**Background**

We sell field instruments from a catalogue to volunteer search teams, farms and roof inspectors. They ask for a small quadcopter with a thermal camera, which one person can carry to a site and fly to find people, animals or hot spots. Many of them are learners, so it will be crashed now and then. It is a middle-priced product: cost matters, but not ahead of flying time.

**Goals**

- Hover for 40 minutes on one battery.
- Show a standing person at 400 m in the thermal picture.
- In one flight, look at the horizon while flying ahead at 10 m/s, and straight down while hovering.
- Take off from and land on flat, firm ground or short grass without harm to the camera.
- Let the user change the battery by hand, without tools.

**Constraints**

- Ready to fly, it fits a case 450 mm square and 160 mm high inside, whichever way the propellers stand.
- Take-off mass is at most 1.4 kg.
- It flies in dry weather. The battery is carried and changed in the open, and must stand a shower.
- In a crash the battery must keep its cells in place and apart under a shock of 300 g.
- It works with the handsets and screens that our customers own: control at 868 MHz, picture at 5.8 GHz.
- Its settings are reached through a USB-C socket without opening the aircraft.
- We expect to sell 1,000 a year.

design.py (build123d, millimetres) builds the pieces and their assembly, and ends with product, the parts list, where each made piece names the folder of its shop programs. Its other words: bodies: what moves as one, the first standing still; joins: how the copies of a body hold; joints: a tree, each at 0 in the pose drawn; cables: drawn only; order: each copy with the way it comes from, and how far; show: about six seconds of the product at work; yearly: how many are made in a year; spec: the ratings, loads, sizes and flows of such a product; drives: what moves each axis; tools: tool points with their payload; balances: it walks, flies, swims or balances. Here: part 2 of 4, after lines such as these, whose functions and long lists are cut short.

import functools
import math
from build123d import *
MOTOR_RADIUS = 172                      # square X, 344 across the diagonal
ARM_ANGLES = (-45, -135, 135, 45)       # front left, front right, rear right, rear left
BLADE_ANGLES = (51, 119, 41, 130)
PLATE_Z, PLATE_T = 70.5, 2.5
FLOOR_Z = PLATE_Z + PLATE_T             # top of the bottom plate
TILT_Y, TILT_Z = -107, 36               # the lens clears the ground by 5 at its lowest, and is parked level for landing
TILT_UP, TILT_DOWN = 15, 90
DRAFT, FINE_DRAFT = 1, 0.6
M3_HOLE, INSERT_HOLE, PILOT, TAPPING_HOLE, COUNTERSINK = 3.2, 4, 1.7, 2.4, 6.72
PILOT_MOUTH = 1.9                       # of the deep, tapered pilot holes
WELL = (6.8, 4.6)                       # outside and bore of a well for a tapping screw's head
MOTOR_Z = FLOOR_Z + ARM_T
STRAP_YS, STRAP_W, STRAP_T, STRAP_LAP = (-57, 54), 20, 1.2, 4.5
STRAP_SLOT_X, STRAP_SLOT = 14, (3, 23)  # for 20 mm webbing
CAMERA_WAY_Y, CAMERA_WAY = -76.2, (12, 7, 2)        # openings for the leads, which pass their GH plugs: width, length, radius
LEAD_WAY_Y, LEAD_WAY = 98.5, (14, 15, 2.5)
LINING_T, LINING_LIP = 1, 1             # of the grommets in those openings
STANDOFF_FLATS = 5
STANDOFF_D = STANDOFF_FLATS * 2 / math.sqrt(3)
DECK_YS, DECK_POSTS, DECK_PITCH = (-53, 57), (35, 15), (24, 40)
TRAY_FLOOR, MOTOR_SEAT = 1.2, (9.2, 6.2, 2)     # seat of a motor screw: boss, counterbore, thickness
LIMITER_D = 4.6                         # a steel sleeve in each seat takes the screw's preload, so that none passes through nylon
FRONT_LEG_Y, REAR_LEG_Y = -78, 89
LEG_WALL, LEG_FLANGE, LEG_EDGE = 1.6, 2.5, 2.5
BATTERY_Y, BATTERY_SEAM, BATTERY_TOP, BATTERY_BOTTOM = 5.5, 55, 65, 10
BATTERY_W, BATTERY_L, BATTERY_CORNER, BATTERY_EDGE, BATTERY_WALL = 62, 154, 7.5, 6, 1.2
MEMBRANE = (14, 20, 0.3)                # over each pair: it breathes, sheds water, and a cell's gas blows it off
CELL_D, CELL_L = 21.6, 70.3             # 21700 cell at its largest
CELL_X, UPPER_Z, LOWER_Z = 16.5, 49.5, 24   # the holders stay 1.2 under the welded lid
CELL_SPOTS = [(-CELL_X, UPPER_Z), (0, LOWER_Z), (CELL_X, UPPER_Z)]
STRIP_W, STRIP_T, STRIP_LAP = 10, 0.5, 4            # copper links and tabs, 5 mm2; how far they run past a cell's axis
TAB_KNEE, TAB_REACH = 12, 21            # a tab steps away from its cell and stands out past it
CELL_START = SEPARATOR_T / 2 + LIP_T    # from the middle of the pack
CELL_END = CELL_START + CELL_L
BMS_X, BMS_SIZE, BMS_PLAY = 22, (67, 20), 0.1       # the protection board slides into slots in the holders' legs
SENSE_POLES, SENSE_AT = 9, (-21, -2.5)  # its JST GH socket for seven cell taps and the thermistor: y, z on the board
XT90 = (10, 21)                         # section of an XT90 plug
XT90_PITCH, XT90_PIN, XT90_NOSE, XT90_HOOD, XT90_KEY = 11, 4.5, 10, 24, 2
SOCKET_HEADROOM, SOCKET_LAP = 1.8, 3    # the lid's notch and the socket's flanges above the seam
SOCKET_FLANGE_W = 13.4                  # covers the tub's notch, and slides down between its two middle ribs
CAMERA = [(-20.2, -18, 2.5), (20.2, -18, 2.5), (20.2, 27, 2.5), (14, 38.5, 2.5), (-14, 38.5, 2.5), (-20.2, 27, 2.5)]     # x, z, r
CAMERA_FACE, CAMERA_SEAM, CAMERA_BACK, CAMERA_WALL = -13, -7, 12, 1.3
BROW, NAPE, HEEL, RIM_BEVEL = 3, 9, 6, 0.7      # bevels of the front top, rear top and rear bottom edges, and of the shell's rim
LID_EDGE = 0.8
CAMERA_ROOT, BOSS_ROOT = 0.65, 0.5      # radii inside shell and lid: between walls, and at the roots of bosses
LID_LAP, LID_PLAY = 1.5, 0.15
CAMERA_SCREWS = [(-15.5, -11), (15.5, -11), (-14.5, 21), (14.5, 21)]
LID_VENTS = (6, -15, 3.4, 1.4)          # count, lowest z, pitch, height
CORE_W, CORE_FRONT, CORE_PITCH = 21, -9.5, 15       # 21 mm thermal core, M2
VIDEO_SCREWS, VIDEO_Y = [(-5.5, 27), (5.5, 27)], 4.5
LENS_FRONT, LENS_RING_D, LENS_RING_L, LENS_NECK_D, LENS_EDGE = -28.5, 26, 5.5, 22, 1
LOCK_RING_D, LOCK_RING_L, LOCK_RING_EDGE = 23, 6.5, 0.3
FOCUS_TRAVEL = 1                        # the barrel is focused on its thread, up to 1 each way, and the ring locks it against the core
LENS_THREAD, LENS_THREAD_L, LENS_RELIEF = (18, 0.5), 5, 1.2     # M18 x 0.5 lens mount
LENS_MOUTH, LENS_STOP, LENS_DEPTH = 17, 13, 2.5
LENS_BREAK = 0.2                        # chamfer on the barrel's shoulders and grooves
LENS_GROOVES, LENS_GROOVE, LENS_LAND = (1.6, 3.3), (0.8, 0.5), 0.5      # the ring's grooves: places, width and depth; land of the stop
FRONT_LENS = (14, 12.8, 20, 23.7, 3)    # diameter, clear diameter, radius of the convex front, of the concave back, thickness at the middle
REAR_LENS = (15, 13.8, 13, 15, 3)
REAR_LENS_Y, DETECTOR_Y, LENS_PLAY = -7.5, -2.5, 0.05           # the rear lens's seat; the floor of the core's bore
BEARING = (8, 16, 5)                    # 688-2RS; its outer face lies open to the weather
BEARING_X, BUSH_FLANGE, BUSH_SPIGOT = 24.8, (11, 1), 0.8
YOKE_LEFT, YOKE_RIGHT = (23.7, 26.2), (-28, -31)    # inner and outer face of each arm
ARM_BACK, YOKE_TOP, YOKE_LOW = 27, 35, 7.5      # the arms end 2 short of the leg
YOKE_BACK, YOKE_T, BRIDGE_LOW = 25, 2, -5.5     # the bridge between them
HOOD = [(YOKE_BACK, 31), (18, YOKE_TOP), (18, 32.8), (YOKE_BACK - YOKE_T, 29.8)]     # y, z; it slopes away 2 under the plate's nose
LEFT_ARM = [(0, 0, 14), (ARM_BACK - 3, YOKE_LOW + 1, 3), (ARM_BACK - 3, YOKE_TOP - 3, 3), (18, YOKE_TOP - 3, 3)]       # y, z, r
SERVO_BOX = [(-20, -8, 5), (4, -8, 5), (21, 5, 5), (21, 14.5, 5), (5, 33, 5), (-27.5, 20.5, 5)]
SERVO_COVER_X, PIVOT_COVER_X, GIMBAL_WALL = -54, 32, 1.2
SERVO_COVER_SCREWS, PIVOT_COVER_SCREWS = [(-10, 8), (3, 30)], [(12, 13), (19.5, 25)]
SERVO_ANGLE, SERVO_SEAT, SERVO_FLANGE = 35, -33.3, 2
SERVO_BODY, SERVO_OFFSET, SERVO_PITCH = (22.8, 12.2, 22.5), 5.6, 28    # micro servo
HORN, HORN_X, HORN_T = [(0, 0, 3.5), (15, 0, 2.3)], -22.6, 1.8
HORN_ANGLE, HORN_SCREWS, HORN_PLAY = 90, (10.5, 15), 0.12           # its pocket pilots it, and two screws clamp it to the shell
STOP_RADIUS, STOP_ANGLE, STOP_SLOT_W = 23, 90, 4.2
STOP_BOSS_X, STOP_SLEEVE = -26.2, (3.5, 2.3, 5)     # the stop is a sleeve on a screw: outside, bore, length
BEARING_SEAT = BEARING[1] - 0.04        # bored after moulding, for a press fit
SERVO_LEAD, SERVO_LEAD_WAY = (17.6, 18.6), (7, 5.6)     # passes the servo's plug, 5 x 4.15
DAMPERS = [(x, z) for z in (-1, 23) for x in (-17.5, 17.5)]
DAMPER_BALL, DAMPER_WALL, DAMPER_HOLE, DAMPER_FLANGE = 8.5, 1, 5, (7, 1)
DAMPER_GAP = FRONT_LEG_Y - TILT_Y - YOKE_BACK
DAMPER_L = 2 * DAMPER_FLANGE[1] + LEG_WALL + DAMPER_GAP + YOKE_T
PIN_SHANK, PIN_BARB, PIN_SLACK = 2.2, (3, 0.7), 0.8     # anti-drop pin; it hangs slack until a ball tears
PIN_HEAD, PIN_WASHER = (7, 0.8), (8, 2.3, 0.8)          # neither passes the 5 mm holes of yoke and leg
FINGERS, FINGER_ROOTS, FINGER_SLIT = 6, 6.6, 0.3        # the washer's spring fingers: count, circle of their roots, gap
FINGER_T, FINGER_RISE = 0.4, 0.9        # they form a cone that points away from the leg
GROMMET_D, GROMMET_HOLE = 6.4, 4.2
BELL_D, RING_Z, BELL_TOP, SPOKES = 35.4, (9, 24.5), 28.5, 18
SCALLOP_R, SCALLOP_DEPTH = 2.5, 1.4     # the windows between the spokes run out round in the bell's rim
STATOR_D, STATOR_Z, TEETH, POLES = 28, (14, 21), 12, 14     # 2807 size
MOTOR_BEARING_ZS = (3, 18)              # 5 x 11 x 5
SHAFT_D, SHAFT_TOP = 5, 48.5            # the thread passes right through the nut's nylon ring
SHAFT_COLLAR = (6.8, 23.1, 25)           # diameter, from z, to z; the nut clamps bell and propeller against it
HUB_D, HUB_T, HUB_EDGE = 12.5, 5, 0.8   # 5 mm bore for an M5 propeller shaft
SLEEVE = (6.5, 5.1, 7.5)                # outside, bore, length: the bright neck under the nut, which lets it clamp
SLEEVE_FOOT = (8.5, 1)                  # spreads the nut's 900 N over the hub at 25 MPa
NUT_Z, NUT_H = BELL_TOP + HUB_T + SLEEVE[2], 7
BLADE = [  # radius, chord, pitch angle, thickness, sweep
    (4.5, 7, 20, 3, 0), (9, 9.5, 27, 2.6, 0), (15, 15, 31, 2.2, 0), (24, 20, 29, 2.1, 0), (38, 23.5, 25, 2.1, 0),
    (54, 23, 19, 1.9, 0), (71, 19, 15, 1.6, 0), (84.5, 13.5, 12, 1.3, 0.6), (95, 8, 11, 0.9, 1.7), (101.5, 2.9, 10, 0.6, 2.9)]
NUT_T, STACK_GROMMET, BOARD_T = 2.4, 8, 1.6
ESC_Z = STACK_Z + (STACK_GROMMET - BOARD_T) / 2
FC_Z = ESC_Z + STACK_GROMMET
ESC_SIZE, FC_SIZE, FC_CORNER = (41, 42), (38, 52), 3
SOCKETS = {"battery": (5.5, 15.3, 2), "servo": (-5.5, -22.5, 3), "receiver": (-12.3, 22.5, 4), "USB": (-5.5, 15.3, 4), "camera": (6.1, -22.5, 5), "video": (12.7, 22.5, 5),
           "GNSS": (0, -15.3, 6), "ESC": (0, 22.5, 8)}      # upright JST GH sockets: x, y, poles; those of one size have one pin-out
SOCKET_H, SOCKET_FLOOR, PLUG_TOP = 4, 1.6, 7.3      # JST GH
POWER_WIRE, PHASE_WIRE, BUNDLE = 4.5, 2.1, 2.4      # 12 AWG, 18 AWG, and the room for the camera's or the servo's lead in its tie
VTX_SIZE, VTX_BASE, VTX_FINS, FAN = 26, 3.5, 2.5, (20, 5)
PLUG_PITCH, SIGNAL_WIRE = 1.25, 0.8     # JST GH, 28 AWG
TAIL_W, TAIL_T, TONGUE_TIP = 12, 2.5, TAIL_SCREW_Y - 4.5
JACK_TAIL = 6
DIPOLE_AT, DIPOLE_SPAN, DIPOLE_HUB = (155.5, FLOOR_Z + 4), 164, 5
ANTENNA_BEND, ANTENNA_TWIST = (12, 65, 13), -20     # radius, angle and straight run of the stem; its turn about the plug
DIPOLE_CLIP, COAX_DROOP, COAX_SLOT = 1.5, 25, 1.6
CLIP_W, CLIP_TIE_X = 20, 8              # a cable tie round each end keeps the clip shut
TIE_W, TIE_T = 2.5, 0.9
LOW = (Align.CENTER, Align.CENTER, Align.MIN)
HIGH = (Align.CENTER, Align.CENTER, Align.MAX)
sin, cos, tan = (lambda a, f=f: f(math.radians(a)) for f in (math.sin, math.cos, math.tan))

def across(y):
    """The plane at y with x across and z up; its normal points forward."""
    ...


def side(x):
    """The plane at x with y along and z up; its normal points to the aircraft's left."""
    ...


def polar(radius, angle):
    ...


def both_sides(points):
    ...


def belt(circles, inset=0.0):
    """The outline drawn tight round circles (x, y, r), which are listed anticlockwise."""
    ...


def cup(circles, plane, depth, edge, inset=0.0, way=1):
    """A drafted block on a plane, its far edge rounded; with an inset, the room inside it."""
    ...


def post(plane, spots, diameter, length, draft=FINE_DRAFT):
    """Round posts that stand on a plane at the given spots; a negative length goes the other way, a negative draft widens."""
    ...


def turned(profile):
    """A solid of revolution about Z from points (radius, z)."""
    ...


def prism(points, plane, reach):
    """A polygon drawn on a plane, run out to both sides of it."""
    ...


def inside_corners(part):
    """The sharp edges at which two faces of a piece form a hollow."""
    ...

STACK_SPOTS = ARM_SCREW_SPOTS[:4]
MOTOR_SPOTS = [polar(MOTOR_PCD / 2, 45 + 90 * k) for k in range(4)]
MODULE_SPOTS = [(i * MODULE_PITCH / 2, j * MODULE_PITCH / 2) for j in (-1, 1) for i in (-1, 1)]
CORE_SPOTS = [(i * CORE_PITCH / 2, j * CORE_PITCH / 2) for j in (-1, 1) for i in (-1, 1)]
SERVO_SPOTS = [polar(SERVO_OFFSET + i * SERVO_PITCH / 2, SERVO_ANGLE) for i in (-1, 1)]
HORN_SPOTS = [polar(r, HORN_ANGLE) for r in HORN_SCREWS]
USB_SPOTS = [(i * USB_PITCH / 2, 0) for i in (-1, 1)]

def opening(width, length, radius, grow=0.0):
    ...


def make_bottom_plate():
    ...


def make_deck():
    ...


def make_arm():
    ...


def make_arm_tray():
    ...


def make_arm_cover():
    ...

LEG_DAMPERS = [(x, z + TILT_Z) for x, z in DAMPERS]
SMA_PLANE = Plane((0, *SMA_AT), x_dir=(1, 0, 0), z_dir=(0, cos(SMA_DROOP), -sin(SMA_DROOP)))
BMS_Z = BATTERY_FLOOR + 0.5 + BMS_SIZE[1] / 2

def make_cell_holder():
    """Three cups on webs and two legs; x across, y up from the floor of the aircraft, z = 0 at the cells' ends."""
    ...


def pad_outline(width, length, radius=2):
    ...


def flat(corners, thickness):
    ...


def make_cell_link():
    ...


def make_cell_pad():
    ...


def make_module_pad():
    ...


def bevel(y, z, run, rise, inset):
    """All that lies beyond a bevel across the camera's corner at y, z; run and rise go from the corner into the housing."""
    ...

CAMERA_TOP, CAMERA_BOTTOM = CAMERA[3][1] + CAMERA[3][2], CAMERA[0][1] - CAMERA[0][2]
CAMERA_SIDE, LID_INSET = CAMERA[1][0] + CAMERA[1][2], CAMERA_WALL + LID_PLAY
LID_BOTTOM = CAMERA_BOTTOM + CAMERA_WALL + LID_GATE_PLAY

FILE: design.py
STOP_SPOT = polar(STOP_RADIUS, STOP_ANGLE)
WELL_Y = 0                              # floor of the screw wells, where the lid's bosses seat


def shell_body(inset=0.0):
    with BuildPart() as body:
        add(cup(CAMERA, across(CAMERA_SEAM), CAMERA_BACK - CAMERA_SEAM, 0, inset, -1))
        if not inset:
            chamfer(body.faces().sort_by(Axis.Y)[0].edges(), RIM_BEVEL)
        add(bevel(CAMERA_BACK, CAMERA_TOP, -NAPE, -NAPE, inset), mode=Mode.SUBTRACT)
        add(bevel(CAMERA_BACK, CAMERA_BOTTOM, -HEEL, HEEL, inset), mode=Mode.SUBTRACT)
        if inset:
            fillet([e for e in body.edges() if e.bounding_box().min.Y > 0], CAMERA_ROOT + CAMERA_WALL - inset)
    return body.part


def horn_outline(grow=0.0):
    return Rot(0, 0, HORN_ANGLE) * belt(HORN, -grow)


NAPE_VENTS = (6, 3.6, 1.6)              # count, pitch, width
HORN_RIDGE = 3.2


def make_camera_shell():
    wall_x, back = CAMERA_SIDE, CAMERA_BACK - CAMERA_WALL
    with BuildPart() as shell:
        add(shell_body())
        add(post(side(wall_x - 1), [(0, 0)], 10.4, BEARING_X - wall_x + 1))                  # hub for the pivot bush
        extrude(-(side(1 - wall_x) * horn_outline(1.4)), amount=3, taper=DRAFT)             # rim round the servo horn
        add(post(side(1 - wall_x), [STOP_SPOT], 5.5, STOP_BOSS_X + wall_x - 1))
        add(shell_body(CAMERA_WALL), mode=Mode.SUBTRACT)
        with BuildSketch(across(back + 0.3)):                                                 # ridge for the brass insert
            with Locations((wall_x - 2.4, 0)):
                Rectangle(2.8, 7.5)
        extrude(amount=back + 4, taper=FINE_DRAFT)
        with BuildSketch(across(back + 0.3)):                                                 # ridge for the horn's screws
            with Locations((1 - wall_x, HORN_SCREWS[0] - 2.2)):
                Rectangle(HORN_RIDGE, HORN_SCREWS[1] - HORN_SCREWS[0] + 4.4, align=(Align.MIN, Align.MIN))
        extrude(amount=back + 3, taper=FINE_DRAFT)
        add(post(across(WELL_Y), CAMERA_SCREWS, WELL[0], WELL_Y - back - 0.3, -FINE_DRAFT))
        add(post(across(back + 0.3), VIDEO_SCREWS, 4.4, back + 0.3 - VIDEO_Y))
        fillet([e for e in inside_corners(shell.part) if abs((e @ 0.5).X) < wall_x - 1], BOSS_ROOT)      # roots of ridges, wells and bosses
        add(post(across(WELL_Y + 1.3), CAMERA_SCREWS, WELL[1], -15, -FINE_DRAFT), mode=Mode.SUBTRACT)
        add(post(across(WELL_Y), CAMERA_SCREWS, TAPPING_HOLE, -2, 0), mode=Mode.SUBTRACT)
        add(post(across(VIDEO_Y), VIDEO_SCREWS, PILOT, VIDEO_Y - back + 0.2, 0), mode=Mode.SUBTRACT)
        add(post(across(back - 1), CORE_SPOTS, 2.2, -4, 0), mode=Mode.SUBTRACT)
        with BuildSketch(across(back - 0.1)):                                                 # window for the core's plug
            RectangleRounded(10, 5, 1)
        extrude(amount=-3, mode=Mode.SUBTRACT)
        with BuildSketch(across(2)):
            with Locations((0, CAMERA_TOP - NAPE / 2 - 1)):
                with GridLocations(NAPE_VENTS[1], 0, NAPE_VENTS[0], 1):
                    Rectangle(NAPE_VENTS[2], 3.5)
        extrude(amount=-12, taper=-FINE_DRAFT, mode=Mode.SUBTRACT)
        add(post(side(BEARING_X), [(0, 0)], BEARING[0] + 0.15, -BUSH_SPIGOT - 0.1, 0), mode=Mode.SUBTRACT)
        add(post(side(BEARING_X), [(0, 0)], INSERT_HOLE, -8, 0), mode=Mode.SUBTRACT)
        extrude(side(HORN_X) * horn_outline(HORN_PLAY), amount=-4, mode=Mode.SUBTRACT)
        add(post(side(HORN_X), [(0, 0)], WELL[1], 3, 0), mode=Mode.SUBTRACT)
        add(post(side(HORN_X), HORN_SPOTS, PILOT, HORN_RIDGE + 1.2, 0), mode=Mode.SUBTRACT)
        add(post(side(STOP_BOSS_X), [STOP_SPOT], PILOT, 6, 0), mode=Mode.SUBTRACT)
    return shell.part


def lid_body(inset=0.0):
    outline = [(x - math.copysign(LID_INSET, x), LID_BOTTOM + r if z < 0 else z - LID_INSET * (1 if z > 30 else 0.3), r) for x, z, r in CAMERA]
    with BuildPart() as body:
        add(cup(outline, across(CAMERA_SEAM + LID_LAP), CAMERA_SEAM + LID_LAP - CAMERA_FACE, 0, inset))
        add(bevel(CAMERA_FACE, CAMERA_TOP - LID_INSET, CAMERA_SEAM - CAMERA_FACE - 0.5, -BROW, inset), mode=Mode.SUBTRACT)
        if inset:
            fillet([e for e in body.edges() if e.bounding_box().max.Y < CAMERA_SEAM], CAMERA_ROOT + CAMERA_WALL - inset)
        else:
            fillet(body.faces().sort_by(Axis.Y)[0].edges(), LID_EDGE)
    return body.part


def lid_vents():
    count, low, pitch, height = LID_VENTS
    with BuildPart() as vents:
        with BuildSketch(across(CAMERA_FACE + 3)):
            with Locations(*((i * 21.5, low + k * pitch) for i in (-1, 1) for k in range(count))):
                Rectangle(5, height)
        extrude(amount=4, taper=-DRAFT)
    return vents.part


def make_camera_lid():
    inner = CAMERA_FACE + CAMERA_WALL
    with BuildPart() as lid:
        add(lid_body())
        add(lid_body(CAMERA_WALL), mode=Mode.SUBTRACT)
        add(lid_vents(), mode=Mode.SUBTRACT)
        add(post(across(WELL_Y), CAMERA_SCREWS, 4.4, WELL_Y - inner + 0.3, -DRAFT))
        fillet(lid.edges(Select.NEW), BOSS_ROOT)
        add(post(across(WELL_Y), CAMERA_SCREWS, PILOT_MOUTH, WELL_Y - inner, DRAFT), mode=Mode.SUBTRACT)
        add(post(across(inner + 0.1), [(0, 0)], LOCK_RING_D + 0.6, 3, 0), mode=Mode.SUBTRACT)
    return lid.part


BARREL_L, NECK_END = CORE_FRONT - LENS_FRONT, LOCK_RING_L + FOCUS_TRAVEL
FRONT_SEAT, REAR_SEAT = BARREL_L - LENS_DEPTH - LENS_LAND, CORE_FRONT - REAR_LENS_Y
FRONT_BORE, REAR_BORE = FRONT_LENS[0] + LENS_PLAY, REAR_LENS[0] + LENS_PLAY


def barrel_profiles():
    """Outside and inside of the lens barrel as (radius, z), from its front; z = 0 lies at the core's face when in focus."""
    ring, neck, thread = LENS_RING_D / 2, LENS_NECK_D / 2, LENS_THREAD[0] / 2
    broken = lambda radius, z: [(radius, z + LENS_BREAK), (radius - LENS_BREAK, z)]
    outside = [(ring - LENS_EDGE, BARREL_L), (ring, BARREL_L - LENS_EDGE), *broken(ring, BARREL_L - LENS_RING_L), (neck, BARREL_L - LENS_RING_L), *broken(neck, NECK_END),
               (thread - 0.5, NECK_END), (thread - 0.5, NECK_END - LENS_RELIEF), (thread, NECK_END - LENS_RELIEF), (thread, 0.4 - LENS_THREAD_L), (thread - 0.4, -LENS_THREAD_L)]
    inside = [(LENS_MOUTH / 2, BARREL_L), (LENS_STOP / 2, BARREL_L - LENS_DEPTH), (LENS_STOP / 2, FRONT_SEAT), (FRONT_BORE / 2, FRONT_SEAT), (FRONT_BORE / 2, REAR_SEAT),
              (REAR_BORE / 2, REAR_SEAT), (REAR_BORE / 2, 0.3 - LENS_THREAD_L), (REAR_BORE / 2 + 0.3, -LENS_THREAD_L)]
    return outside, inside


def make_lock_ring():
    """z = 0 bears on the core."""
    with BuildPart() as lock:
        Cylinder(LOCK_RING_D / 2, LOCK_RING_L, align=LOW)
        chamfer(lock.edges().sort_by(Axis.Z)[0], LOCK_RING_EDGE)
        Hole(LENS_THREAD[0] / 2)
    return lock.part


def make_lens_barrel():
    outside, inside = barrel_profiles()
    with BuildPart() as barrel:
        add(turned(outside + inside[::-1]))
        for depth in LENS_GROOVES:
            with BuildSketch(Plane.XZ):
                with Locations((LENS_RING_D / 2, BARREL_L - depth - LENS_GROOVE[0] / 2)):
                    Rectangle(2 * LENS_GROOVE[1], LENS_GROOVE[0])
            revolve(axis=Axis.Z, mode=Mode.SUBTRACT)
            chamfer(barrel.edges(Select.LAST).filter_by(GeomType.CIRCLE).group_by(SortBy.RADIUS)[-1], LENS_BREAK)
    return barrel.part


BUSH_D, BUSH_L = BEARING[0] - 0.01, BEARING[2] + BUSH_SPIGOT


def make_pivot_bush():
    """z = 0 under the flange; the shank is the journal in the 688 bearing."""
    flange, t = BUSH_FLANGE
    with BuildPart() as bush:
        add(turned([(0, -BUSH_L), (BUSH_D / 2 - 0.3, -BUSH_L), (BUSH_D / 2, 0.3 - BUSH_L), (BUSH_D / 2, 0), (flange / 2, 0), (flange / 2, t), (0, t)]))
        with Locations((0, 0, t)):
            CounterSinkHole(M3_HOLE / 2, COUNTERSINK / 2, counter_sink_angle=90)
    return bush.part


def make_propeller_sleeve():
    outside, bore, length = SLEEVE
    with BuildPart() as sleeve:
        Cylinder(outside / 2, length, align=LOW)
        Cylinder(SLEEVE_FOOT[0] / 2, SLEEVE_FOOT[1], align=LOW)
        Hole(bore / 2)
    return sleeve.part


def stop_slot():
    """The arc in which the camera's stop sleeve runs, a degree past each software limit."""
    spare = 1 - math.degrees((STOP_SLOT_W - STOP_SLEEVE[0]) / 2 / STOP_RADIUS)
    with BuildSketch() as slot:
        with BuildLine(mode=Mode.PRIVATE) as arc:
            CenterArc((0, 0), STOP_RADIUS, STOP_ANGLE - TILT_UP - spare, TILT_UP + TILT_DOWN + 2 * spare)
        SlotArc(arc.wire(), STOP_SLOT_W)
    return slot.face()


def yoke_openings():
    """What the right arm lets through: the servo's head and horn, its plug and the stop sleeve."""
    with BuildSketch() as openings:
        with Locations(Location(polar(SERVO_OFFSET, SERVO_ANGLE), SERVO_ANGLE)):
            RectangleRounded(SERVO_BODY[0] + 0.4, SERVO_BODY[1] + 0.4, 0.5)
        add(horn_outline(0.4))
        with Locations(Location(SERVO_LEAD, SERVO_ANGLE + 90)):
            RectangleRounded(*SERVO_LEAD_WAY, 1)
        add(stop_slot())
    return openings.sketch


YOKE_GATE_D = 3.5                       # a pad for the sprue, opposite the leg's window
YOKE_ROOT = 0.8                         # radius between arms and bridge
YOKE_WINDOW = (12, 18, 28)              # width, sill and top of the way for the leads
WELL_X = YOKE_RIGHT[1] - 3              # where the servo cover's wells seat
BOSS_X = PIVOT_COVER_X - 2.5            # where the pivot cover's dimples seat


def yoke_gap(grow=0.0):
    """The room between the arms, which opens both ways from the bridge."""
    waist = YOKE_BACK - YOKE_T / 2
    corners = [(x, y) for x, ys in ((YOKE_LEFT[0], (-60, waist, 50)), (YOKE_RIGHT[0], (50, waist, -60))) for y in ys]
    return prism([(x + math.copysign(1, x) * (grow + (abs(y - waist) - waist) * tan(FINE_DRAFT)), y) for x, y in corners], Plane.XY, 70)


def make_yoke(seat=BEARING_SEAT):
    (left_in, left_out), (right_in, right_out), front = YOKE_LEFT, YOKE_RIGHT, YOKE_BACK - YOKE_T
    with BuildPart() as yoke:
        extrude(side(left_out) * belt(LEFT_ARM), amount=-3.2)
        with BuildSketch(side(right_out)):
            add(belt(SERVO_BOX))
            add(belt([(4, 20, 3), *LEFT_ARM[1:]]))
        extrude(amount=3.7)
        add(yoke_gap(), mode=Mode.SUBTRACT)
        with BuildSketch(side(right_in - 0.5)) as bridge:
            with BuildLine():
                Polyline((front, BRIDGE_LOW), (YOKE_BACK, BRIDGE_LOW), *HOOD, close=True)
            make_face()
        extrude(amount=left_in - right_in + 1)
        fillet([e for e in yoke.edges().filter_by(Axis.Z) if abs(e.center().Y - front) < 0.01 and right_in < e.center().X < left_in], YOKE_ROOT)
        add(post(across(YOKE_BACK), [(0, 0)], YOKE_GATE_D, YOKE_BACK - ARM_BACK))
        add(post(side(left_out), [(0, 0)], BEARING[1] + 4.6, BEARING_X + BEARING[2] - left_out))
        add(post(side(left_out), PIVOT_COVER_SCREWS, 4.6, BOSS_X - left_out))
        add(post(side(right_out), SERVO_SPOTS, 4.6, SERVO_SEAT - right_out))
        add(post(side(right_out), SERVO_COVER_SCREWS, 4.6, WELL_X - right_out))
        add(post(side(BEARING_X), [(0, 0)], seat, 6, 0), mode=Mode.SUBTRACT)
        add(post(side(BEARING_X + BEARING[2] - 0.8), [(0, 0)], BEARING[1] - 0.8, 1, -45), mode=Mode.SUBTRACT)       # lead-in
        add(post(side(BEARING_X), [(0, 0)], BEARING[1] - 2, -3, 0), mode=Mode.SUBTRACT)
        add(post(side(BOSS_X), PIVOT_COVER_SCREWS, PILOT, -7, 0), mode=Mode.SUBTRACT)
        add(post(side(WELL_X), SERVO_SPOTS + SERVO_COVER_SCREWS, PILOT, 7, 0), mode=Mode.SUBTRACT)
        extrude(side(WELL_X) * yoke_openings(), amount=6.5, dir=(1, 0, 0), mode=Mode.SUBTRACT)
        add(post(across(YOKE_BACK + 1), DAMPERS, DAMPER_HOLE, 4, 0), mode=Mode.SUBTRACT)
        with BuildSketch(across(YOKE_BACK + 1)):
            with Locations((0, sum(YOKE_WINDOW[1:]) / 2)):
                RectangleRounded(YOKE_WINDOW[0], YOKE_WINDOW[2] - YOKE_WINDOW[1], 2)
        extrude(amount=4, mode=Mode.SUBTRACT)
    return yoke.part


def servo_cover_body(inset=0.0):
    return cup(SERVO_BOX, side(YOKE_RIGHT[1]), YOKE_RIGHT[1] - SERVO_COVER_X, 3, inset, -1)


def make_servo_cover():
    with BuildPart() as cover:
        add(servo_cover_body())
        add(servo_cover_body(GIMBAL_WALL), mode=Mode.SUBTRACT)
        add(post(side(WELL_X), SERVO_COVER_SCREWS, WELL[0], SERVO_COVER_X + 0.5 - WELL_X, -FINE_DRAFT))
        add(post(side(WELL_X - 1.3), SERVO_COVER_SCREWS, WELL[1], -20, -FINE_DRAFT), mode=Mode.SUBTRACT)
        add(post(side(WELL_X), SERVO_COVER_SCREWS, TAPPING_HOLE, -2, 0), mode=Mode.SUBTRACT)
    return cover.part


def pivot_cover_body(inset=0.0):
    return cup(LEFT_ARM, side(YOKE_LEFT[1]), PIVOT_COVER_X - YOKE_LEFT[1], 2, inset)


def make_pivot_cover():
    with BuildPart() as cover:
        add(pivot_cover_body())
        add(pivot_cover_body(GIMBAL_WALL), mode=Mode.SUBTRACT)
        add(post(side(PIVOT_COVER_X - 0.5), [(0, 0)], BEARING[1] + 2, BEARING_X + BEARING[2] - PIVOT_COVER_X + 0.5))     # lip that holds the bearing in
        add(post(side(PIVOT_COVER_X - 0.5), PIVOT_COVER_SCREWS, 6.6, BOSS_X - PIVOT_COVER_X + 0.5))
        add(post(side(PIVOT_COVER_X), [(0, 0)], BEARING[1] - 0.8, -4, 0), mode=Mode.SUBTRACT)
        add(post(side(PIVOT_COVER_X), PIVOT_COVER_SCREWS, 4.6, -1.2, 0), mode=Mode.SUBTRACT)
        add(post(side(PIVOT_COVER_X), PIVOT_COVER_SCREWS, TAPPING_HOLE, -4, 0), mode=Mode.SUBTRACT)
    return cover.part


def make_flight_controller():
    with BuildPart() as board:
        with BuildSketch():
            RectangleRounded(*FC_SIZE, FC_CORNER)
        extrude(amount=BOARD_T)
        with Locations(*STACK_SPOTS):
            Hole(GROMMET_HOLE / 2)
    return board.part


# ================================================================ bought parts
def shank(d, length, tip):
    return [(d / 2, 0), (d / 2, tip - length), (d / 2 - tip, -length), (0, -length)]


def hex_key(part, flats, top, depth):
    with BuildPart() as screw:
        add(part)
        with BuildSketch(Plane.XY.offset(top)):
            RegularPolygon(flats / 2, 6, major_radius=False)
        extrude(amount=-depth, mode=Mode.SUBTRACT)
    return screw.part


def make_button_screw(length):
    """ISO 7380 M3."""
    with BuildPart() as screw:
        with BuildSketch(Plane.XZ):
            with BuildLine():
                Polyline((2.85, 0.25), (2.85, 0), *shank(3, length, 0.35), (0, 1.65), (1.3, 1.65))
                RadiusArc((1.3, 1.65), (2.85, 0.25), 3.2)
            make_face()
        revolve(axis=Axis.Z)
    return hex_key(screw.part, 2, 1.65, 1.1)


def make_countersunk_screw(length):
    """ISO 10642 M3."""
    return hex_key(turned([(0, 0), (3.36, 0), (1.5, -1.86), *shank(3, length, 0.3)[1:]]), 2, 0, 1.1)


def make_cap_screw(length):
    """ISO 4762 M2."""
    return hex_key(turned([(0, 2), (1.75, 2), (1.9, 1.8), (1.9, 0), *shank(2, length, 0.24)]), 1.5, 2, 1)


def make_tapping_screw(length):
    """Pan head, 2.2, for plastics."""
    with BuildPart() as screw:
        add(turned([(0, 1.8), (1.4, 1.8), (2.1, 1.05), (2.1, 0), (1.1, 0), (1.1, 1.75 - length), (0.2, -length), (0, -length)]))
        with Locations((0, 0, 1.8)):
            for angle in (0, 90):
                Box(2.2, 0.5, 0.9, rotation=(0, 0, angle), align=HIGH, mode=Mode.SUBTRACT)
    return screw.part


def nut(flats, height, bore, *rounds):
    """A hexagon with turned collars, each a profile (radius, z)."""
    with BuildPart() as body:
        with BuildSketch():
            RegularPolygon(flats / 2, 6, major_radius=False)
        extrude(amount=height)
        for profile in rounds:
            add(turned(profile))
        Hole(bore / 2)
    return body.part


def make_nut():
    return nut(5.5, NUT_T, 3)


def make_lock_nut():
    return nut(5.5, NUT_T, 3, [(0, NUT_T), (2.6, NUT_T), (2.2, 4), (0, 4)])


def make_propeller_nut():
    """M5 flange nut with a nylon insert."""
    with BuildPart() as locking:
        add(nut(8, 5, SHAFT_D, [(0, 0), (5.3, 0), (5.3, 0.8), (4, 2), (0, 2)], [(0, 5), (3.95, 5), (3.95, NUT_H), (0, NUT_H)]))
        fillet(locking.faces().sort_by(Axis.Z)[-1].outer_wire().edges(), 1.2)
    return locking.part


def ring(outside, bore, low, high):
    return turned([(bore / 2, low), (outside / 2, low), (outside / 2, high), (bore / 2, high)])


def make_standoff(length):
    return nut(STANDOFF_FLATS, length, 3)


def make_insert(length=5):
    return ring(INSERT_HOLE, 3, -length, 0)


def make_limiter():
    return ring(LIMITER_D, M3_HOLE, -MOTOR_SEAT[2], 0)


def make_stack_grommet():
    r, neck, flange, top = GROMMET_D / 2, GROMMET_HOLE / 2, (STACK_GROMMET - BOARD_T) / 2, STACK_GROMMET
    return turned([(1.5, 0), (r - 0.4, 0), (r, 0.4), (r, flange), (neck, flange), (neck, top - flange), (r, top - flange), (r, top - 0.4), (r - 0.4, top), (1.5, top)])


def make_camera_damper():
    """A hollow ball with a neck and a flange at each end; z = 0 is the end behind the leg's wall"""
    ball, neck, lip, bore = DAMPER_BALL / 2, DAMPER_HOLE / 2, DAMPER_FLANGE[0] / 2, DAMPER_HOLE / 2 - DAMPER_WALL
    t = DAMPER_FLANGE[1]
    low, high = t + LEG_WALL, t + LEG_WALL + DAMPER_GAP
    with BuildPart() as damper:
        with BuildSketch(Plane.XZ):
            with BuildLine():
                Polyline((bore + 0.7, low + 0.8), (bore, low + 0.8), (bore, 0), (lip - 0.7, 0), (lip, t - 0.3), (lip, t), (neck, t), (neck, low), (lip, low))
                ThreePointArc((lip, low), (ball, (low + high) / 2), (lip, high))
                Polyline((lip, high), (neck, high), (neck, DAMPER_L - t), (lip, DAMPER_L - t), (lip, DAMPER_L - t + 0.3), (lip - 0.7, DAMPER_L), (bore, DAMPER_L), (bore, high - 0.8), (bore + 0.7, high - 0.8))
                ThreePointArc((bore + 0.7, high - 0.8), (ball - DAMPER_WALL, (low + high) / 2), (bore + 0.7, low + 0.8))
            make_face()
        revolve(axis=Axis.Z)
    return damper.part

def make_damper_pin():
    """Its head lies on the damper at the yoke, and its barb holds the washer behind the leg; z = 0 as on the damper"""
    (head, t), (barb, tip), r, catch = PIN_HEAD, PIN_BARB, PIN_SHANK / 2, -PIN_SLACK - FINGER_RISE - FINGER_T
    return turned([(0, catch - tip), (r - 0.2, catch - tip), (barb / 2, catch), (r, catch), (r, DAMPER_L), (head / 2, DAMPER_L), (head / 2, DAMPER_L + t / 2), (head / 2 - t, DAMPER_L + t), (0, DAMPER_L + t)])


def make_pin_washer():
    """Its thin coned fingers spring over the pin's barb and prop against it; the hollow side faces the leg"""
    outside, bore, t = PIN_WASHER
    root, face, tips = FINGER_ROOTS / 2, -PIN_SLACK, -PIN_SLACK - FINGER_RISE
    with BuildPart() as washer:
        add(turned([(bore / 2, tips), (root, face), (outside / 2, face), (outside / 2, face - t), (root + 0.3, face - t), (root, face - FINGER_T), (bore / 2, tips - FINGER_T)]))
        with PolarLocations(0, FINGERS // 2, angular_range=180):
            Box(FINGER_ROOTS, FINGER_SLIT, 5, mode=Mode.SUBTRACT)
    return washer.part


def make_edge_grommet(width, length, radius):
    """Lines an opening of the bottom plate."""
    with BuildPart() as lining:
        for grow, low, high in ((LINING_LIP, -LINING_T, 0), (0, 0, PLATE_T), (LINING_LIP, PLATE_T, PLATE_T + LINING_T)):
            extrude(Pos(0, 0, low) * opening(width, length, radius, grow), amount=high - low)
        extrude(opening(width, length, radius, -LINING_T), amount=5, both=True, mode=Mode.SUBTRACT)
    return lining.part


def make_cable_tie():
    """Round a standoff and the lead beside it, with its head."""
    loop = [(0, 0, STANDOFF_D / 2), ((STANDOFF_D + BUNDLE) / 2, 0, BUNDLE / 2)]
    with BuildPart() as tie:
        with BuildSketch():
            add(belt(loop, -TIE_T))
            with Locations((0, STANDOFF_D / 2 + 1.6)):
                Rectangle(3, 2.6)
            add(belt(loop), mode=Mode.SUBTRACT)
        extrude(amount=TIE_W / 2, both=True)
    return tie.part


def make_slanted_tie():
    """Round a standoff and a level power lead that crosses it, at 45 degrees to both."""
    width, length = STANDOFF_D + POWER_WIRE, STANDOFF_FLATS * math.sqrt(2) + TIE_W
    with BuildPart() as tie:
        with BuildSketch():
            with Locations((POWER_WIRE / 2, 0)):
                add(opening(width, length, 1.4, TIE_T))
                with Locations((0, length / 2 + 1.6)):
                    Rectangle(3, 2.6)
                add(opening(width, length, 1.4), mode=Mode.SUBTRACT)
        extrude(amount=TIE_W / 2, both=True)
    return tie.part


def make_dipole_tie():
    radius = DIPOLE_HUB / 2 + DIPOLE_CLIP - (CLIP_TIE_X - TIE_W / 2) * tan(FINE_DRAFT)
    with BuildPart() as tie:
        with BuildSketch():
            Circle(radius + TIE_T)
            with Locations((0, radius + 1.3)):
                Rectangle(3, 2.6)
            Circle(radius, mode=Mode.SUBTRACT)
        extrude(amount=TIE_W / 2, both=True)
    return tie.part


def make_motor_base():
    """Foot with four tapped holes, bearing tube and the sleeve of the three leads."""
    lower, upper = MOTOR_BEARING_ZS
    with BuildPart() as base:
        add(turned([(5.5, 0), (12.8, 0), (13.2, 4), (14.5, 8.5), (13, 8.5), (11.5, 5), (6.5, 5), (6.5, upper + 5), (5.5, upper + 5), (5.5, upper), (4.6, upper), (4.6, lower + 5), (5.5, lower + 5)]))
        with BuildSketch():
            with PolarLocations(9.6, 4):
                SlotOverall(6.5, 3.6, rotation=90)
        extrude(amount=6, mode=Mode.SUBTRACT)
        with BuildSketch(side(-12)):
            with Locations((0, 2.4)):
                SlotOverall(8, 3.6)
        extrude(amount=-4.5)
        add(post(Plane.XY, MOTOR_SPOTS, 3, 9, 0), mode=Mode.SUBTRACT)
    return base.part


def make_motor_stator():
    low, high = STATOR_Z
    with BuildPart() as stator:
        with BuildSketch(Plane.XY.offset(low)):
            Circle(STATOR_D / 2)
            Circle(STATOR_D / 2 - 0.9, mode=Mode.SUBTRACT)
            with PolarLocations(STATOR_D / 2, TEETH, 180 / TEETH):
                Rectangle(3, 1.5, mode=Mode.SUBTRACT)
            with PolarLocations(10.5, TEETH):
                Rectangle(6, 1.8)
            Circle(8)
            Circle(6.5, mode=Mode.SUBTRACT)
        extrude(amount=high - low)
    return stator.part


def make_motor_winding():
    """Twelve coils on their joining ring."""
    low, high = STATOR_Z
    with BuildPart() as winding:
        for k in range(TEETH):
            with BuildSketch(Plane((*polar(8.1, 360 / TEETH * k), (low + high) / 2), x_dir=(*polar(1, 360 / TEETH * k + 90), 0), z_dir=(*polar(1, 360 / TEETH * k), 0))):
                RectangleRounded(4.1, high - low + 3.6, 1.6)
                Rectangle(1.8, high - low, mode=Mode.SUBTRACT)
            extrude(amount=4.7)
        add(ring(20, 17, low - 2.4, low - 1.2))
    return winding.part


def make_motor_bearing():
    return ring(11, SHAFT_D, 0, 5)


def scallops():
    with BuildPart() as windows:
        with PolarLocations(BELL_D / 2 - 1, SPOKES, 180 / SPOKES):
            with Locations((0, 0, RING_Z[1] + SCALLOP_R - SCALLOP_DEPTH)):
                Cylinder(SCALLOP_R, 4, rotation=(0, 90, 0))
    return windows.part


def make_motor_ring():
    """The bright flux ring, barrelled outside."""
    low, high = RING_Z
    r = BELL_D / 2
    with BuildPart() as flux:
        with BuildSketch(Plane.XZ):
            with BuildLine():
                ThreePointArc((r - 1.2, low), (r - 0.3, low + 1.6), (r, low + 4))
                Line((r, low + 4), (r, high - 4))
                ThreePointArc((r, high - 4), (r - 0.3, high - 1.8), (r - 1.2, high))
                Polyline((r - 1.2, high), (r - 1.6, high), (r - 1.6, low), (r - 1.2, low))
            make_face()
        revolve(axis=Axis.Z)
        add(scallops(), mode=Mode.SUBTRACT)
    return flux.part


def make_motor_bell():
    """The red spoked crown of the rotor."""
    high, r, (collar, _, seat) = RING_Z[1], BELL_D / 2 - 1.6, SHAFT_COLLAR
    with BuildPart() as bell:
        with BuildSketch(Plane.XZ):
            with BuildLine():
                ThreePointArc((r - 0.3, high + 0.2), (11.5, high + 2.6), (6, BELL_TOP - 0.2))
                Polyline((6, BELL_TOP - 0.2), (6, high - 0.8), (r - 0.3, high - 1.2), (r - 0.3, high + 0.2))
            make_face()
        spoke = extrude(amount=0.45, both=True, mode=Mode.PRIVATE)
        add(ring(2 * r, 2 * r - 1.6, high - 2.5, high))
        add(scallops(), mode=Mode.SUBTRACT)
        with PolarLocations(0, SPOKES):
            add(spoke)
        add(turned([(SHAFT_D / 2, seat), (collar / 2, seat), (collar / 2, high - 1), (6.5, high - 1), (6.5, BELL_TOP), (SHAFT_D / 2, BELL_TOP)]))
    return bell.part


def make_motor_magnet():
    low, high = STATOR_Z
    with BuildPart() as magnet:
        with BuildSketch(Plane.XZ):
            with Locations((STATOR_D / 2 + 0.25, low - 0.5)):
                Rectangle(BELL_D / 2 - 1.6 - STATOR_D / 2 - 0.25, high - low + 1, align=(Align.MIN, Align.MIN))
        revolve(axis=Axis.Z, revolution_arc=0.8 * 360 / POLES)
    return magnet.part


def make_motor_shaft():
    """Its retaining screw, under the lower bearing, is drawn as one with it"""
    z, r, (collar, low, high) = MOTOR_BEARING_ZS[0] - 0.05, SHAFT_D / 2, SHAFT_COLLAR
    return turned([(0, z - 2.2), (2.7, z - 2.2), (2.7, z - 0.5), (collar / 2, z - 0.5), (collar / 2, z), (r, z), (r, low), (collar / 2, low), (collar / 2, high), (r, high),
                   (r, SHAFT_TOP - 0.5), (r - 0.5, SHAFT_TOP), (0, SHAFT_TOP)])


def aerofoil(radius, chord, pitch, thickness, sweep, hand):
    """A cambered section across the blade; hand 1 leads toward +Y."""
    def point(u, way):
        v = 0.14 * chord * u * (1 - u) + way * max(thickness * 1.3 * math.sqrt(u) * (1 - u), 0.15)
        along = (0.42 - u) * chord
        return radius, hand * (along * cos(pitch) - v * sin(pitch) - sweep), along * sin(pitch) + v * cos(pitch) + HUB_T / 2
    steps = (1, 0.75, 0.5, 0.25, 0.08)
    points = [*(point(u, 1) for u in steps), point(0, 0), *(point(u, -1) for u in reversed(steps))]
    return Face(Wire([Edge.make_spline(points, parameters=list(range(11))), Edge.make_line(points[-1], points[0])]))


def make_propeller(hand):
    """8 x 4.5 inch, two blades; hand 1 turns anticlockwise seen from above."""
    with BuildPart() as propeller:
        Cylinder(HUB_D / 2, HUB_T, align=LOW)
        fillet(propeller.edges().sort_by(Axis.Z)[-1], HUB_EDGE)
        blade = loft([aerofoil(*row, hand) for row in BLADE])
        add(Rot(0, 0, 180) * blade)
        Hole(SHAFT_D / 2 + 0.02)
    return propeller.part


def blocks(*boxes):
    """Bought modules as their boards, chips and sockets: boxes (x0, x1, y0, y1, z0, z1)."""
    with BuildPart() as module:
        for x0, x1, y0, y1, z0, z1 in boxes:
            with Locations((x0, y0, z0)):
                Box(x1 - x0, y1 - y0, z1 - z0, align=(Align.MIN,) * 3)
    return module.part


def make_speed_controller():
    w, l = ESC_SIZE
    with BuildPart() as esc:
        with BuildSketch():
            RectangleRounded(w, l, 3)
        extrude(amount=BOARD_T)
        add(blocks((-10, 10, l / 2 - 1, l / 2 + 4, 0, BOARD_T), (-5.5, 5.5, 14, 19, BOARD_T, BOARD_T + 3), (-10, 10, -14, 14, -1.5, 0)))
        with Locations((0, 0, BOARD_T)):
            with GridLocations(4.6, 5, 6, 4):
                Box(3.3, 3.3, 1, align=LOW)
        with Locations(*STACK_SPOTS):
            Hole(GROMMET_HOLE / 2)
    return esc.part


def make_capacitor():
    """It lies under the speed controller's tab, with its legs bent up to the supply pads."""
    with BuildPart() as capacitor:
        add(turned([(0, 0), (4.5, 0), (5, 0.5), (5, 1.5), (4.6, 2.2), (5, 2.9), (5, 15.5), (4.5, 16), (0, 16)]))
        for x in (-2.5, 2.5):
            add(blocks((x - 0.4, x + 0.4, -0.4, 0.4, -1.5, 0), (x - 0.4, x + 0.4, -5, 0, -1.5, -0.7), (x - 1, x + 1, -5, -4.2, -2.5, -0.3)))
    return capacitor.part


def make_signal_socket(poles):
    """JST GH, upright, with the ledge for its plug's latch"""
    half = (poles + 1) * PLUG_PITCH / 2
    with BuildPart() as socket:
        add(blocks((-half - 1, half + 1, -2.1, 1.5, 0, SOCKET_H), (-1.2, 1.2, 1.5, 1.9, SOCKET_H - 0.6, SOCKET_H)))
        add(blocks((-half - 0.05, half + 0.05, -1.55, 0.95, SOCKET_FLOOR, SOCKET_H)), mode=Mode.SUBTRACT)
    return socket.part


def make_signal_plug(poles):
    """JST GH housing; its latch keys it"""
    half, catch = (poles + 1) * PLUG_PITCH / 2, SOCKET_H - 0.65
    with BuildPart() as plug:
        add(blocks((-half, half, -1.5, 0.9, SOCKET_FLOOR, PLUG_TOP)))
        add(prism([(0.9, PLUG_TOP), (0.9, PLUG_TOP - 0.6), (2, PLUG_TOP - 0.6), (2, catch), (1.55, catch), (2.1, catch - 1), (2.4, catch - 1), (2.4, PLUG_TOP)], Plane.YZ, 1.2))
    return plug.part


def make_service_socket():
    """USB-C, looking down through the plate"""
    with BuildPart() as socket:
        add(blocks((-11, 11, -3.5, 3.5, 0, 7)))
        with BuildSketch():
            SlotOverall(8.94, 3.16)
        extrude(amount=-PLATE_T)
        with BuildSketch(Plane.XY.offset(-PLATE_T)):
            SlotOverall(8.34, 2.56)
            Rectangle(6.7, 0.7, mode=Mode.SUBTRACT)
        extrude(amount=6.2, mode=Mode.SUBTRACT)
        add(post(Plane.XY, USB_SPOTS, 2, 5, 0), mode=Mode.SUBTRACT)
    return socket.part


def make_gnss_module():
    return blocks((-12.5, 12.5, -12.5, 12.5, 0, 4), (-9, 9, -9, 9, 4, 8), (-5, 5, 12.5, 15, 0.5, 3.5))


def make_receiver():
    return blocks((-6, 6, -10, 10, 0, 1.2), (-3.5, 3.5, -4, 5, 1.2, 3), (-4, 4, -10, -6, 1.2, 3.6), (-1.2, 1.2, 7, 9.5, 1.2, 2.6))


def make_video_transmitter():
    half = VTX_SIZE / 2
    with BuildPart() as vtx:
        add(blocks((-half, half, -half, half, 0, VTX_BASE), (2, 9, -half - 2, -half, 0.5, VTX_BASE), (2, 6, half, half + 2, 0.5, VTX_BASE)))
        with Locations((0, 0, VTX_BASE)):
            with GridLocations(3, 0, 9, 1):
                Box(1, VTX_SIZE - 2, VTX_FINS, align=LOW)
        add(post(Plane.XY, MODULE_SPOTS, 2, VTX_BASE - 0.2, 0), mode=Mode.SUBTRACT)
    return vtx.part


def make_transmitter_fan():
    size, height = FAN
    with BuildPart() as fan:
        with BuildSketch():
            RectangleRounded(size, size, 2)
            Circle(size / 2 - 0.6, mode=Mode.SUBTRACT)
            Circle(size / 4)
        extrude(amount=height)
        with Locations((0, 0, height / 2)):
            with PolarLocations(size * 0.36, 7):
                Box(size / 4, 4, 0.5, rotation=(30, 0, 0))
    return fan.part


def make_thermal_core():
    half, back = CORE_W / 2, CAMERA_BACK - CAMERA_WALL
    with BuildPart() as core:
        add(blocks((-half, half, CORE_FRONT, back, -half, half), (-4.5, 4.5, back, CAMERA_BACK + 1, -2, 2)))
        add(post(across(CORE_FRONT), [(0, 0)], LENS_THREAD[0], CORE_FRONT - DETECTOR_Y, 0), mode=Mode.SUBTRACT)
        add(post(across(back), CORE_SPOTS, 2, 5, 0), mode=Mode.SUBTRACT)
    return core.part


def make_video_board():
    with BuildPart() as board:
        add(blocks((-9.5, 9.5, VIDEO_Y - 1.2, VIDEO_Y, 14, 30.5), (-5, 5, VIDEO_Y - 2.6, VIDEO_Y - 1.2, 18, 24), (-4, 4, VIDEO_Y, VIDEO_Y + 2, 14, 17)))
        add(post(across(VIDEO_Y), VIDEO_SCREWS, TAPPING_HOLE, 2, 0), mode=Mode.SUBTRACT)
    return board.part


def make_lens(diameter, clear, front, back, thickness):
    """A germanium meniscus; z = 0 is the flat rim of its front. The aspheric terms of its faces are left undrawn"""
    r = clear / 2
    crown, hollow = (radius - math.sqrt(radius ** 2 - r ** 2) for radius in (front, back))
    rim = crown - thickness - hollow
    with BuildPart() as lens:
        with BuildSketch(Plane.XZ):
            with BuildLine():
                TangentArc((0, crown), (r, 0), tangent=(1, 0))
                Polyline((r, 0), (diameter / 2, 0), (diameter / 2, rim), (r, rim))
                TangentArc((0, crown - thickness), (r, rim), tangent=(1, 0))
                Line((0, crown - thickness), (0, crown))
            make_face()
        revolve(axis=Axis.Z)
    return lens.part


SERVO_TOP = SERVO_SEAT + 4


def make_servo():
    """Its case, along x from the output; y runs along its length."""
    length, width, height = SERVO_BODY
    with BuildPart() as servo:
        add(blocks((SERVO_TOP - height, SERVO_TOP, SERVO_OFFSET - length / 2, SERVO_OFFSET + length / 2, -width / 2, width / 2)))
        with BuildSketch(side(SERVO_SEAT)):
            with Locations((SERVO_OFFSET, 0)):
                RectangleRounded(SERVO_PITCH + 4.5, width, 2)
                with GridLocations(SERVO_PITCH, 0, 2, 1):
                    Circle(TAPPING_HOLE / 2, mode=Mode.SUBTRACT)
        extrude(amount=-SERVO_FLANGE)
        add(post(side(SERVO_TOP), [(0, 0)], 11.4, 3, 0))
        add(post(side(SERVO_TOP), [(6.5, 0)], 5.5, 3, 0))
        add(post(side(SERVO_TOP + 3), [(0, 0)], 4.9, -3, 0), mode=Mode.SUBTRACT)
    return servo.part


def make_servo_output():
    with BuildPart() as output:     # 4.8 spline
        add(post(side(SERVO_TOP), [(0, 0)], 4.8, HORN_X - 1 - SERVO_TOP, 0))
        add(post(side(HORN_X - 1), [(0, 0)], 2, -4.5, 0), mode=Mode.SUBTRACT)
    return output.part


def make_servo_horn():
    with BuildPart() as horn:
        extrude(side(HORN_X) * belt(HORN), amount=-HORN_T)
        add(post(side(HORN_X), [(0, 0)], 2 * HORN[0][2], -3.4, 0))
        add(post(side(HORN_X - 1), [(0, 0)], 4.8, -3, 0), mode=Mode.SUBTRACT)
        add(post(side(HORN_X), [(0, 0)], 2.2, -1, 0), mode=Mode.SUBTRACT)
        add(post(side(HORN_X), [(r, 0) for r in HORN_SCREWS], TAPPING_HOLE, -HORN_T, 0), mode=Mode.SUBTRACT)
    return horn.part


def make_stop_sleeve():
    outside, bore, length = STOP_SLEEVE
    return ring(outside, bore, 0, length)


def make_cell():
    r = CELL_D / 2
    return turned([(0, 0), (r - 0.5, 0), (r, 0.5), (r, CELL_L - 1), (r - 0.5, CELL_L - 0.5), (4.5, CELL_L - 0.5), (4.5, CELL_L), (0, CELL_L)])


def make_insulator():
    """Keeps the strip off the can's rim at a cell's plus end."""
    return ring(20.5, 10.5, CELL_L - 0.5, CELL_L - 0.2)


def make_thermistor():
    return turned([(0, 0), (1, 0), (1, 4), (0.5, 5), (0, 5)])


def make_cell_tab():
    """z = 0 lies on the cell."""
    step = CELL_START - STRIP_T
    under = [(-STRIP_LAP, 0), (TAB_KNEE, 0), (TAB_KNEE + 2, step), (TAB_REACH, step)]
    return prism([*under, *((x, z + STRIP_T) for x, z in reversed(under))], Plane.XZ, STRIP_W / 2)


SENSE_SOCKET = Pos(-BOARD_T / 2 - 2.1, *SENSE_AT) * Rot(0, 0, 90)


def make_protection_board():
    """Fuse, shunt and three charge transistors face the cells; the gauge and the socket for the sense leads face outward"""
    t, (length, height) = BOARD_T / 2, BMS_SIZE
    with BuildPart() as board:
        add(blocks((-t, t, -length / 2, length / 2, -height / 2, height / 2), (t, t + 3, -27, -12, 1, 9), (t, t + 1, -6, 0, -8, -3), (-t - 1, -t, 5, 12, -3, 4),
                   *((t, t + 1, y, y + 5, -8, -2) for y in (-27, -20, -13))))
        add(SENSE_SOCKET * make_signal_socket(SENSE_POLES))
    return board.part


def make_vent_membrane():
    return flat(pad_outline(*MEMBRANE[:2]), MEMBRANE[2])


XT90_POLES = [(0, -XT90_PITCH / 2), (0, XT90_PITCH / 2)]


def keyed(inset, start, end):
    """The XT90's nose, whose corners are cut off on the minus side."""
    w, h = XT90[0] / 2 - inset, XT90[1] / 2 - inset
    return prism(both_sides([(w - XT90_KEY, -h), (w, XT90_KEY - h), (w, h)]), across((start + end) / 2), (end - start) / 2)


def make_battery_socket():
    """XT90, female, with two flanges for the case's wall; y = 0 on the outside of that wall"""
    w, h = XT90[0] / 2, XT90[1] / 2
    with BuildPart() as socket:
        add(blocks((1.5 - w, w - 1.5, -9.5, 0, 2.5 - h, h - 2.5), (-w, w, -2, 0.5, -h, h), *((-SOCKET_FLANGE_W / 2, SOCKET_FLANGE_W / 2, *ys, -h - 1, h + SOCKET_LAP) for ys in ((-2.75, -1.6), (0.2, 1)))))
        add(keyed(1, 1, XT90_NOSE))
        add(post(across(XT90_NOSE), XT90_POLES, XT90_PIN - 0.04, XT90_NOSE - 1, 0), mode=Mode.SUBTRACT)
    return socket.part


def make_battery_plug():
    """XT90, male, with a hood that turns its leads downward; its two signal pins are left undrawn"""
    w, h = XT90[0] / 2, XT90[1] / 2
    with BuildPart() as plug:
        add(prism(both_sides([(w, -h), (w, h - XT90_KEY), (w - XT90_KEY, h)]), across((XT90_NOSE + XT90_HOOD) / 2), (XT90_HOOD - XT90_NOSE) / 2))
        add(blocks((-w, w, 1, XT90_NOSE, -h, h)))
        add(keyed(0.9, 1, XT90_NOSE), mode=Mode.SUBTRACT)
        add(post(across(XT90_NOSE), XT90_POLES, XT90_PIN, XT90_NOSE - 2, 0))
    return plug.part


def strap_loop(grow, lap=0.0):
    tuck = (BATTERY_SEAM - BATTERY_BOTTOM) * tan(DRAFT)
    x, r, slot = BATTERY_W / 2 - BATTERY_EDGE, BATTERY_EDGE, STRAP_SLOT_X - STRAP_T / 2
    half = [(x - tuck + 0.15, BATTERY_BOTTOM + r, r), (x, BATTERY_SEAM, r), (x - 0.05, BATTERY_TOP - r, r), (slot - 2, PLATE_Z - 3.4, 2)]
    lapped = [(half[0][0] + lap / 2, half[0][1] - lap, r), *half[2:]] if lap else half
    with BuildSketch() as loop:
        add(belt([*lapped, *((-a, z, b) for a, z, b in reversed(half))], -grow))
        with Locations((0, FLOOR_Z - 3 + grow / 2)):
            RectangleRounded(2 * (slot + grow), 6 + grow, 0.6 + grow)
    return loop.sketch


def make_strap():
    """Hook and loop webbing round the battery and over the plate, its ends lapped under the left edge."""
    with BuildPart() as strap:
        with BuildSketch():
            add(strap_loop(STRAP_T, STRAP_LAP))
            add(strap_loop(0), mode=Mode.SUBTRACT)
        extrude(amount=STRAP_W / 2, both=True)
    return strap.part


def make_dipole():
    """868 MHz T antenna along z: hub, sleeves, wires and end caps."""
    end, hub = DIPOLE_SPAN / 2, DIPOLE_HUB / 2
    half = [(hub, CLIP_W / 2), (2, CLIP_W / 2 + 1), (2, 20), (0.9, 21), (0.9, end - 16), (1.9, end - 15), (1.9, end - 1), (1.1, end), (0, end)]
    return turned([*((r, -z) for r, z in reversed(half)), *half])


def make_sma_jack():
    """z = 0 is the middle of the bulkhead"""
    with BuildPart() as jack:
        with BuildSketch(Plane.XY.offset(-TAIL_T / 2)):
            RegularPolygon(4, 6, major_radius=False)
        extrude(amount=-2)
        add(turned([(0, -JACK_TAIL), (1.6, -JACK_TAIL), (1.6, -2), (3.175, -2), (3.175, 8), (0, 8)]))
    return jack.part


def make_sma_nut():
    return nut(8, 1.8, 6.35)


def make_antenna_plug():
    """The bright SMA coupling nut."""
    return nut(8, 7, 6.35)


def make_video_antenna():
    """Boot and bent stem; z = 0 at the plug's mouth, -y down."""
    with BuildPart() as antenna:
        add(turned([(0, 6), (3.175, 6), (3.175, 7), (3.6, 7), (3.6, 11), (1.6, 18), (0, 18)]))
        with BuildLine(Plane.YZ) as stem:
            bend = JernArc((0, 17), (0, 1), ANTENNA_BEND[0], ANTENNA_BEND[1])
            PolarLine(bend @ 1, ANTENNA_BEND[2], 90 + ANTENNA_BEND[1])
        with BuildSketch(Plane.XY.offset(17)):
            Circle(1.2)
        sweep(path=stem.wire())
    return antenna.part


def make_antenna_cap():
    return turned([(0, 0), (4, 0), (5.5, 1.5), (5.5, 14), (4, 15.5), (0, 15.5)])


# ================================================================ places
ARMS = [Rot(0, 0, angle) for angle in ARM_ANGLES]
MOTORS = [arm * Pos(MOTOR_RADIUS, 0, MOTOR_Z) for arm in ARMS]
ROTORS = [Pos(*polar(MOTOR_RADIUS, a), MOTOR_Z) * Rot(0, 0, b) for a, b in zip(ARM_ANGLES, BLADE_ANGLES)]
GIMBAL = Pos(0, TILT_Y, TILT_Z)
SERVO = GIMBAL * Rot(SERVO_ANGLE, 0, 0)
BATTERY = Pos(0, BATTERY_Y, BATTERY_SEAM)
FROM_BELOW, FROM_LEFT, FROM_RIGHT, FROM_FRONT, FROM_REAR = Rot(180, 0, 0), Rot(0, 90, 0), Rot(0, -90, 0), Rot(90, 0, 0), Rot(-90, 0, 0)
ANTENNA = SMA_PLANE.location * Pos(0, 0, 3.5) * Rot(0, 0, 180 + ANTENNA_TWIST)
CELL_Y = BATTERY_Y                      # between the two banks
FACING_AFT = Rot(0, 0, 180) * FROM_FRONT
HOLDERS = [Pos(0, CELL_Y + y, 0) * face for y, face in ((-CELL_END, FROM_FRONT), (-CELL_START, FACING_AFT), (CELL_START, FROM_FRONT), (CELL_END, FACING_AFT))]
CELLS = [Pos(x, CELL_Y + way * start, z) * (FROM_REAR if way > 0 else FROM_FRONT) for (x, z), way in zip(CELL_SPOTS, (-1, 1, -1)) for start in (-CELL_END, CELL_START)]
LEFT_ELBOW, RIGHT_ELBOW = Pos(CELL_X, CELL_Y, LOWER_Z) * FROM_FRONT, Pos(-CELL_X, CELL_Y, LOWER_Z) * FACING_AFT
LINKS = [Pos(0, CELL_END + STRIP_T) * LEFT_ELBOW, Pos(0, -CELL_END) * LEFT_ELBOW, Pos(0, CELL_START - STRIP_T) * RIGHT_ELBOW, Pos(0, -CELL_START) * RIGHT_ELBOW]
TABS = [Pos(x, CELL_Y + y, UPPER_Z) * Rot(0, 90, 0) * face      # minus, plus, and the two that bridge the banks
        for x, y, face in ((-CELL_X, CELL_END, FROM_REAR), (-CELL_X, -CELL_END, FROM_FRONT), (CELL_X, CELL_START, FROM_FRONT), (CELL_X, -CELL_START, FROM_REAR))]
THERMISTOR_AT = (0, 37, LOWER_Z + CELL_D / 2 + 1)   # in the warm middle of the rear bank
SOCKET_Y = BATTERY_Y + BATTERY_L / 2
BMS_Y = CELL_Y + CELL_START + CELL_L / 2
BMS = Pos(-BMS_X, BMS_Y, BMS_Z)
CAPACITOR_AT = (0, 18, ESC_Z - 5)
RECEIVER_Y = 75                         # on the plate, clear of the transmitter's heat
DAMPER_PLACES = [Pos(x, FRONT_LEG_Y + LEG_WALL + DAMPER_FLANGE[1], z) * FROM_FRONT for x, z in LEG_DAMPERS]
SOCKET_PLACES = {poles: [Pos(x, y, FC_Z + BOARD_T) * Rot(0, 0, 180 * (y < 0)) for x, y, n in SOCKETS.values() if n == poles] for poles in (2, 3, 4, 5, 6, 8)}

if __name__ == "__main__":
    arm, tray, arm_cover, deck = make_arm(), make_arm_tray(), make_arm_cover(), make_deck()
    button = {length: make_button_screw(length) for length in (6, 8, 10, 12, 16, 35)}
    tapping, long_tapping, cap_screw = make_tapping_screw(6.5), make_tapping_screw(9.5), make_cap_screw(4)
    plain_nut, lock_nut, insert, stack_grommet, damper = make_nut(), make_lock_nut(), make_insert(), make_stack_grommet(), make_camera_damper()
    tall_post, short_post = (make_standoff(length) for length in DECK_POSTS)
    base, stator, winding, bearing = make_motor_base(), make_motor_stator(), make_motor_winding(), make_motor_bearing()
    flux_ring, bell, magnet, shaft = make_motor_ring(), make_motor_bell(), make_motor_magnet(), make_motor_shaft()
    clockwise, anticlockwise, sleeve, propeller_nut = make_propeller(-1), make_propeller(1), make_propeller_sleeve(), make_propeller_nut()
    cell, holder, strap, module_pad = make_cell(), make_cell_holder(), make_strap(), make_module_pad()
    link, tab, limiter, damper_pin, dipole_tie = make_cell_link(), make_cell_tab(), make_limiter(), make_damper_pin(), make_dipole_tie()
    pin_washer, cell_pad, membrane = make_pin_washer(), make_cell_pad(), make_vent_membrane()
    sockets, plugs = ({poles: make(poles) for poles in SOCKET_PLACES} for make in (make_signal_socket, make_signal_plug))
    power_tie, signal_tie, insulator, long_cap_screw = make_slanted_tie(), make_cable_tie(), make_insulator(), make_cap_screw(6)
    assembly = Compound(children=[
        Pos(0, 0, PLATE_Z) * make_bottom_plate(),  # Bottom plate-1
        Pos(0, CAMERA_WAY_Y, PLATE_Z) * make_edge_grommet(*CAMERA_WAY),  # Camera grommet-1
        Pos(0, LEAD_WAY_Y, PLATE_Z) * make_edge_grommet(*LEAD_WAY),  # Oblong grommet-1
